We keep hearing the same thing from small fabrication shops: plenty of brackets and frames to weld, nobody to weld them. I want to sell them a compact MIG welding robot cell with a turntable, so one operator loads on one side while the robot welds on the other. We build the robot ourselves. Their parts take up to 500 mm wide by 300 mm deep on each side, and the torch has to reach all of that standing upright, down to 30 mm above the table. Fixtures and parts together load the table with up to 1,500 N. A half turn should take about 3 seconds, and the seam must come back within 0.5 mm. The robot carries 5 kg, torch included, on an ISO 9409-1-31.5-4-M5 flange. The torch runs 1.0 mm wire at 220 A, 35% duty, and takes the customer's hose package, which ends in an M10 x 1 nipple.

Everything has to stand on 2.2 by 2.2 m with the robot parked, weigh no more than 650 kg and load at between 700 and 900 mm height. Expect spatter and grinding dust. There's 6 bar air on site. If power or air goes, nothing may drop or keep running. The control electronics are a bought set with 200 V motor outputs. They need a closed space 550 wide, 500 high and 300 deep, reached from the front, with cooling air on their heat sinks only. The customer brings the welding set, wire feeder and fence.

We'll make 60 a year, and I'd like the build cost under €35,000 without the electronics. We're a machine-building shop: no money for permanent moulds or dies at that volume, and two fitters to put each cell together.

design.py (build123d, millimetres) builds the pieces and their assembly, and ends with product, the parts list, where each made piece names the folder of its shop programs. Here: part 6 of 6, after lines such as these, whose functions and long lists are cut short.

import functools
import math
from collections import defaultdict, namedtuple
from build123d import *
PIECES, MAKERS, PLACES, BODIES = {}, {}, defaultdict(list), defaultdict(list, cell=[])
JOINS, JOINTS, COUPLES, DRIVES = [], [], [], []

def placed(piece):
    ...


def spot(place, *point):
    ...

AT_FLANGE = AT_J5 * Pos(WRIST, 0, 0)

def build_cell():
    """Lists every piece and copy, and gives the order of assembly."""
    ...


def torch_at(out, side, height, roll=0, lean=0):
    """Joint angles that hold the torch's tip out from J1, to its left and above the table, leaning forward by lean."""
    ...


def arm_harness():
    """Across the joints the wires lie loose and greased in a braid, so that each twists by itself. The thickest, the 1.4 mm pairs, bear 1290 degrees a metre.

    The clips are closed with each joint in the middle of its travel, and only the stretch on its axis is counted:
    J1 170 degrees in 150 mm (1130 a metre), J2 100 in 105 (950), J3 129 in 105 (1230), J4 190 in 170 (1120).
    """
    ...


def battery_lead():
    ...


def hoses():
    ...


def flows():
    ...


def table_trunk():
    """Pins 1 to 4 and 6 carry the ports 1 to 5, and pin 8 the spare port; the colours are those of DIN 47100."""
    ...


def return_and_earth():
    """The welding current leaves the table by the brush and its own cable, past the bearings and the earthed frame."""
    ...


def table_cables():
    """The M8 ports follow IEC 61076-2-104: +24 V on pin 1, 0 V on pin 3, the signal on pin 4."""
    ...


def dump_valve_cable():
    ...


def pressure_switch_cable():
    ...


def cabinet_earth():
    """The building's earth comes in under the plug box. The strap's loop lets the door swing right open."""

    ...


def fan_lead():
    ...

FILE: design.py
if __name__ == "__main__":
    order = build_cell()
    assembly = Compound(children=[
        *placed("Spindle housing"),  # Spindle housing
        *placed("Spindle shaft"),  # Spindle shaft
        *placed("Pinion"),  # Pinion
        *placed("Table hub"),  # Table hub
        *placed("Bearing 32012 cone"),  # Bearing 32012 cone
        *placed("Bearing 32012 cup"),  # Bearing 32012 cup
        *placed("Bearing 32011 cone"),  # Bearing 32011 cone
        *placed("Bearing 32011 cup"),  # Bearing 32011 cup
        *placed("Key 14x9"),  # Key 14x9
        *placed("Key 18x11"),  # Key 18x11
        *placed("Spindle shim"),  # Spindle shim
        *placed("Cap screw M10x25"),  # Cap screw M10x25
        *placed("Lip seal 72x95x10"),  # Lip seal 72x95x10
        *placed("Lip seal 68x90x10"),  # Lip seal 68x90x10
        *placed("Spindle locknut"),  # Spindle locknut
        *placed("Table"),  # Table
        *placed("Dowel 8x24"),  # Dowel 8x24
        *placed("Diamond dowel 8x24"),  # Diamond dowel 8x24
        *placed("Stop dog"),  # Stop dog
        *placed("Cap screw M8x70"),  # Cap screw M8x70
        *placed("Contact ring"),  # Contact ring
        *placed("Cap screw M5x12"),  # Cap screw M5x12
        *placed("Cap screw M12x25"),  # Cap screw M12x25
        *placed("Floor plate"),  # Floor plate
        *placed("Side plate"),  # Side plate
        *placed("Web"),  # Web
        *placed("Shelf"),  # Shelf
        *placed("Deck"),  # Deck
        *placed("Top plate"),  # Top plate
        *placed("Cleat"),  # Cleat
        *placed("Cylinder rib"),  # Cylinder rib
        *placed("Cylinder end plate"),  # Cylinder end plate
        *placed("Cylinder ear"),  # Cylinder ear
        *placed("Stop block"),  # Stop block
        *placed("Rack carrier"),  # Rack carrier
        *placed("Rod bracket"),  # Rod bracket
        *placed("Rack"),  # Rack
        *placed("Carriage"),  # Carriage
        *placed("Cap screw M10x35"),  # Cap screw M10x35
        *placed("Cap screw M6x14"),  # Cap screw M6x14
        *placed("Guide rail"),  # Guide rail
        *placed("Cap screw M4x16"),  # Cap screw M4x16
        *placed("Air cylinder"),  # Air cylinder
        *placed("Piston rod"),  # Piston rod
        *placed("Air valve"),  # Air valve
        *placed("Valve coil"),  # Valve coil
        *placed("Button screw M10x20"),  # Button screw M10x20
        *placed("Cylinder shim"),  # Cylinder shim
        *placed("Button screw M10x25"),  # Button screw M10x25
        *placed("Rod washer"),  # Rod washer
        *placed("Rod nut"),  # Rod nut
        *placed("Guide shelf"),  # Guide shelf
        *placed("Cap screw M8x25"),  # Cap screw M8x25
        *placed("Exhaust silencer"),  # Exhaust silencer
        *placed("Supply tee"),  # Supply tee
        *placed("Cap screw M4x25"),  # Cap screw M4x25
        *placed("Brake valve"),  # Brake valve
        *placed("Throttle elbow"),  # Throttle elbow
        *placed("Valve elbow"),  # Valve elbow
        *placed("Shock absorber"),  # Shock absorber
        *placed("Thin nut M20"),  # Thin nut M20
        *placed("End switch"),  # End switch
        *placed("Thin nut M12"),  # Thin nut M12
        *placed("Return brush"),  # Return brush
        *placed("Cap screw M8x16"),  # Cap screw M8x16
        *placed("Frame lock washer"),  # Frame lock washer
        *placed("Cap screw M6x10"),  # Cap screw M6x10
        *placed("Grommet"),  # Grommet
        *placed("Return insulator"),  # Return insulator
        *placed("Cap screw M8x12"),  # Cap screw M8x12
        *placed("Tie post 20"),  # Tie post 20
        *placed("Tie post 70"),  # Tie post 70
        *placed("Distribution box"),  # Distribution box
        *placed("Cap screw M4x12"),  # Cap screw M4x12
        *placed("Air service unit"),  # Air service unit
        *placed("Dump coil"),  # Dump coil
        *placed("Pressure switch"),  # Pressure switch
        *placed("Tie post 25"),  # Tie post 25
        *placed("Tie post 60"),  # Tie post 60
        *placed("Base"),  # Base
        *placed("Turret"),  # Turret
        *placed("Upper arm"),  # Upper arm
        *placed("Elbow"),  # Elbow
        *placed("Forearm"),  # Forearm
        *placed("Size 25 circular spline"),  # Size 25 circular spline
        *placed("Size 25 crossed roller bearing"),  # Size 25 crossed roller bearing
        *placed("Size 25 flexspline"),  # Size 25 flexspline
        *placed("Size 25 wave generator"),  # Size 25 wave generator
        *placed("Cap screw M4x30"),  # Cap screw M4x30
        *placed("Lip seal 86x110x5"),  # Lip seal 86x110x5
        *placed("Waist cable tube"),  # Waist cable tube
        *placed("Cap screw M3x6"),  # Cap screw M3x6
        *placed("Dowel 4x12"),  # Dowel 4x12
        *placed("Back buffer"),  # Back buffer
        *placed("Button screw M4x8"),  # Button screw M4x8
        *placed("Large pulley"),  # Large pulley
        *placed("Cap screw M3x35"),  # Cap screw M3x35
        *placed("Waist pad"),  # Waist pad
        *placed("Button screw M4x12"),  # Button screw M4x12
        *placed("Waist stop"),  # Waist stop
        *placed("Shoulder screw"),  # Shoulder screw
        *placed("Washer screw M4x16"),  # Washer screw M4x16
        *placed("Long spacer"),  # Long spacer
        *placed("Cap screw M4x14"),  # Cap screw M4x14
        *placed("Servo 400 W stator"),  # Servo 400 W stator
        *placed("Servo 400 W rotor"),  # Servo 400 W rotor
        *placed("Servo 400 W bearing"),  # Servo 400 W bearing
        *placed("Servo 400 W brake"),  # Servo 400 W brake
        *placed("Servo 400 W encoder"),  # Servo 400 W encoder
        *placed("Motor pulley 40T bore 14"),  # Motor pulley 40T bore 14
        *placed("Set screw M4x5"),  # Set screw M4x5
        *placed("Key 5x5"),  # Key 5x5
        *placed("Large motor plate"),  # Large motor plate
        *placed("Cap screw M5x14"),  # Cap screw M5x14
        *placed("J1 belt"),  # J1 belt
        *placed("Cable clip 10"),  # Cable clip 10
        *placed("Clip post 110"),  # Clip post 110
        *placed("Earth lock washer"),  # Earth lock washer
        *placed("Cap screw M4x8"),  # Cap screw M4x8
        *placed("Bearing 6807 inner ring"),  # Bearing 6807 inner ring
        *placed("Bearing 6807 outer ring"),  # Bearing 6807 outer ring
        *placed("Trunnion"),  # Trunnion
        *placed("Lip seal 35x47x7"),  # Lip seal 35x47x7
        *placed("Cap screw M4x10"),  # Cap screw M4x10
        *placed("Stop buffer"),  # Stop buffer
        *placed("Elbow stop"),  # Elbow stop
        *placed("Cap screw M6x12"),  # Cap screw M6x12
        *placed("Shoulder hub"),  # Shoulder hub
        *placed("Cap screw M4x20"),  # Cap screw M4x20
        *placed("Motor pulley 36T bore 14"),  # Motor pulley 36T bore 14
        *placed("J2 belt"),  # J2 belt
        *placed("Cable clip 9"),  # Cable clip 9
        *placed("Clip post 10"),  # Clip post 10
        *placed("Size 20 circular spline"),  # Size 20 circular spline
        *placed("Size 20 crossed roller bearing"),  # Size 20 crossed roller bearing
        *placed("Size 20 flexspline"),  # Size 20 flexspline
        *placed("Size 20 wave generator"),  # Size 20 wave generator
        *placed("Cap screw M3x30"),  # Cap screw M3x30
        *placed("Lip seal 70x90x5"),  # Lip seal 70x90x5
        *placed("Elbow pad"),  # Elbow pad
        *placed("Cap screw M3x8"),  # Cap screw M3x8
        *placed("Middle pulley"),  # Middle pulley
        *placed("Elbow hub"),  # Elbow hub
        *placed("Dowel 3x12"),  # Dowel 3x12
        *placed("Cap screw M3x20"),  # Cap screw M3x20
        *placed("Cap screw M3x10"),  # Cap screw M3x10
        *placed("Servo 200 W stator"),  # Servo 200 W stator
        *placed("Servo 200 W rotor"),  # Servo 200 W rotor
        *placed("Servo 200 W bearing"),  # Servo 200 W bearing
        *placed("Servo 200 W brake"),  # Servo 200 W brake
        *placed("Servo 200 W encoder"),  # Servo 200 W encoder
        *placed("Motor pulley 32T bore 14"),  # Motor pulley 32T bore 14
        *placed("J3 belt"),  # J3 belt
        *placed("Cable clip 8"),  # Cable clip 8
        *placed("Size 17 circular spline"),  # Size 17 circular spline
        *placed("Size 17 crossed roller bearing"),  # Size 17 crossed roller bearing
        *placed("Size 17 flexspline"),  # Size 17 flexspline
        *placed("Size 17 wave generator"),  # Size 17 wave generator
        *placed("Roll cable tube"),  # Roll cable tube
        *placed("Tool socket"),  # Tool socket
        *placed("Cable clip 6"),  # Cable clip 6
        *placed("Clip post 30"),  # Clip post 30
        *placed("Lip seal 80x90x6"),  # Lip seal 80x90x6
        *placed("Washer screw M3x14"),  # Washer screw M3x14
        *placed("Short spacer"),  # Short spacer
        *placed("Servo 100 W stator"),  # Servo 100 W stator
        *placed("Servo 100 W rotor"),  # Servo 100 W rotor
        *placed("Servo 100 W bearing"),  # Servo 100 W bearing
        *placed("Servo 100 W brake"),  # Servo 100 W brake
        *placed("Servo 100 W encoder"),  # Servo 100 W encoder
        *placed("Motor pulley 25T bore 8"),  # Motor pulley 25T bore 8
        *placed("Key 3x3"),  # Key 3x3
        *placed("Roll motor plate"),  # Roll motor plate
        *placed("J4 belt"),  # J4 belt
        *placed("Cable clip 7"),  # Cable clip 7
        *placed("Clip post 80"),  # Clip post 80
        *placed("Wrist"),  # Wrist
        *placed("Input shaft"),  # Input shaft
        *placed("Bearing 686 inner ring"),  # Bearing 686 inner ring
        *placed("Bearing 686 outer ring"),  # Bearing 686 outer ring
        *placed("Mitre gear"),  # Mitre gear
        *placed("Gear pin"),  # Gear pin
        *placed("Flange circular spline"),  # Flange circular spline
        *placed("Flange flexspline"),  # Flange flexspline
        *placed("Flange wave generator"),  # Flange wave generator
        *placed("Dowel 3x8"),  # Dowel 3x8
        *placed("Wrist cap"),  # Wrist cap
        *placed("Lip seal 25x35x4"),  # Lip seal 25x35x4
        *placed("Tool flange"),  # Tool flange
        *placed("Size 14 circular spline"),  # Size 14 circular spline
        *placed("Size 14 crossed roller bearing"),  # Size 14 crossed roller bearing
        *placed("Size 14 flexspline"),  # Size 14 flexspline
        *placed("Size 14 wave generator"),  # Size 14 wave generator
        *placed("Size 14 rear bearing inner ring"),  # Size 14 rear bearing inner ring
        *placed("Size 14 rear bearing outer ring"),  # Size 14 rear bearing outer ring
        *placed("Cap screw M3x25"),  # Cap screw M3x25
        *placed("Lip seal 51x70x3"),  # Lip seal 51x70x3
        *placed("Wrist stub"),  # Wrist stub
        *placed("Cross shaft"),  # Cross shaft
        *placed("Bearing 688 inner ring"),  # Bearing 688 inner ring
        *placed("Bearing 688 outer ring"),  # Bearing 688 outer ring
        *placed("Cross shaft pulley"),  # Cross shaft pulley
        *placed("Wrist pulley"),  # Wrist pulley
        *placed("Bearing 6804 inner ring"),  # Bearing 6804 inner ring
        *placed("Bearing 6804 outer ring"),  # Bearing 6804 outer ring
        *placed("Wrist hub"),  # Wrist hub
        *placed("Servo 80 W stator"),  # Servo 80 W stator
        *placed("Servo 80 W rotor"),  # Servo 80 W rotor
        *placed("Servo 80 W bearing"),  # Servo 80 W bearing
        *placed("Servo 80 W brake"),  # Servo 80 W brake
        *placed("Servo 80 W encoder"),  # Servo 80 W encoder
        *placed("Motor pulley 40T bore 8"),  # Motor pulley 40T bore 8
        *placed("Small motor plate"),  # Small motor plate
        *placed("J5 belt"),  # J5 belt
        *placed("J6 belt"),  # J6 belt
        *placed("Cap screw M4x6"),  # Cap screw M4x6
        *placed("Connector plate"),  # Connector plate
        *placed("Base socket"),  # Base socket
        *placed("Battery box"),  # Battery box
        *placed("Board standoff"),  # Board standoff
        *placed("Junction board"),  # Junction board
        *placed("Connector gasket"),  # Connector gasket
        *placed("Spacer washer M4"),  # Spacer washer M4
        *placed("Bottom gasket"),  # Bottom gasket
        *placed("Bottom cover"),  # Bottom cover
        *placed("Button screw M4x6"),  # Button screw M4x6
        *placed("Turret gasket"),  # Turret gasket
        *placed("Turret cable cover"),  # Turret cable cover
        *placed("Turret belt cover"),  # Turret belt cover
        *placed("Upper arm gasket"),  # Upper arm gasket
        *placed("Spacer washer M3"),  # Spacer washer M3
        *placed("Upper arm cover"),  # Upper arm cover
        *placed("Cap screw M3x12"),  # Cap screw M3x12
        *placed("Forearm gasket"),  # Forearm gasket
        *placed("Forearm cover"),  # Forearm cover
        *placed("Elbow gasket"),  # Elbow gasket
        *placed("Elbow cover"),  # Elbow cover
        *placed("Button screw M10x30"),  # Button screw M10x30
        *placed("Foot shim"),  # Foot shim
        *placed("Torch foot"),  # Torch foot
        *placed("Torch web"),  # Torch web
        *placed("Torch clamp web"),  # Torch clamp web
        *placed("Torch sleeve"),  # Torch sleeve
        *placed("Torch neck"),  # Torch neck
        *placed("Neck jacket"),  # Neck jacket
        *placed("Neck insulation"),  # Neck insulation
        *placed("Ceramic ring"),  # Ceramic ring
        *placed("Gas diffuser"),  # Gas diffuser
        *placed("Nozzle insulator"),  # Nozzle insulator
        *placed("Nozzle bush"),  # Nozzle bush
        *placed("Gas nozzle"),  # Gas nozzle
        *placed("Wire liner"),  # Wire liner
        *placed("Insulating dowel"),  # Insulating dowel
        *placed("Contact tip"),  # Contact tip
        *placed("Torch insulator"),  # Torch insulator
        *placed("Insulating bush"),  # Insulating bush
        *placed("Washer screw M5x16"),  # Washer screw M5x16
        *placed("Cabinet side"),  # Cabinet side
        *placed("Cabinet floor"),  # Cabinet floor
        *placed("Cabinet lid"),  # Cabinet lid
        *placed("Bearer"),  # Bearer
        *placed("Cabinet back"),  # Cabinet back
        *placed("Cabinet front"),  # Cabinet front
        *placed("Duct wall"),  # Duct wall
        *placed("Upper hood"),  # Upper hood
        *placed("Lower hood"),  # Lower hood
        *placed("Apron"),  # Apron
        *placed("Door sill"),  # Door sill
        *placed("Plug box"),  # Plug box
        *placed("Upper hood end"),  # Upper hood end
        *placed("Lower hood end"),  # Lower hood end
        *placed("Plug box end"),  # Plug box end
        *placed("Hood lug"),  # Hood lug
        *placed("Plinth channel"),  # Plinth channel
        *placed("Fork tunnel"),  # Fork tunnel
        *placed("Cabinet door"),  # Cabinet door
        *placed("Hinge pin"),  # Hinge pin
        *placed("Hinge socket"),  # Hinge socket
        *placed("Earth stud"),  # Earth stud
        *placed("Nut M6"),  # Nut M6
        *placed("Clinch nut M5"),  # Clinch nut M5
        *placed("Clinch nut M6"),  # Clinch nut M6
        *placed("Clinch nut M4"),  # Clinch nut M4
        *placed("Cabinet fan"),  # Cabinet fan
        *placed("Cap screw M4x55"),  # Cap screw M4x55
        *placed("Fan terminal"),  # Fan terminal
        *placed("Cap screw M5x10"),  # Cap screw M5x10
        *placed("Cable entry"),  # Cable entry
        *placed("Earth entry"),  # Earth entry
        *placed("Button screw M6x12"),  # Button screw M6x12
        *placed("Lifting rail"),  # Lifting rail
        *placed("Door gasket"),  # Door gasket
        *placed("Spacer washer M5"),  # Spacer washer M5
        *placed("Cap screw M5x8"),  # Cap screw M5x8
    ])

    product = {
        "name": "Welding robot cell with turntable",
        "yearly": 60,
        "pieces": PIECES,
        "bodies": BODIES,
        "joins": JOINS,
        "joints": JOINTS,
        "couples": COUPLES,
        "stops": [
            {"joint": "table", "at": 0, "between": ["Stop dog-1", "Shock absorber-1"]},
            {"joint": "table", "at": 180, "between": ["Stop dog-1", "Shock absorber-2"]},
        ],
        "drives": DRIVES,
        "tools": [{"on": "Tool flange-1", "at": spot(AT_FLANGE), "payload_kg": 5}],
        "carries": [{"on": ["Table-1"], "newtons": 1500}],
        "harnesses": [arm_harness(), battery_lead(), *hoses(), *table_cables(), table_trunk(), dump_valve_cable(), pressure_switch_cable(), *return_and_earth(), *cabinet_earth(), fan_lead()],
        "order": order,
        "show": [
            {"move": torch_at(560, -200, 30, 25, 15), "seconds": 1},
            {"move": torch_at(560, 0, 30, 0, 15), "seconds": 0.6, "steady": True},
            {"move": torch_at(560, 200, 30, -25, 15), "seconds": 0.6, "steady": True},
            {"move": torch_at(700, 200, 30, -25, 5), "seconds": 0.5},
            {"move": {f"J{k}": 0 for k in range(1, 7)}, "seconds": 0.8},
            {"move": {"table": 180}, "seconds": 3},
        ],
        "stands": False,
        "mounted": ["Floor plate-1", "Plinth channel-1", "Plinth channel-2"],  # the pedestal is anchored; the cabinet only stands on the floor
        "spec": {"grams": 550000, "volts": 200, "flows": flows(), "mates": [["Torch neck-1", "M10x1"], ["Tool flange-1", "PCD 31.5"]]},
    }
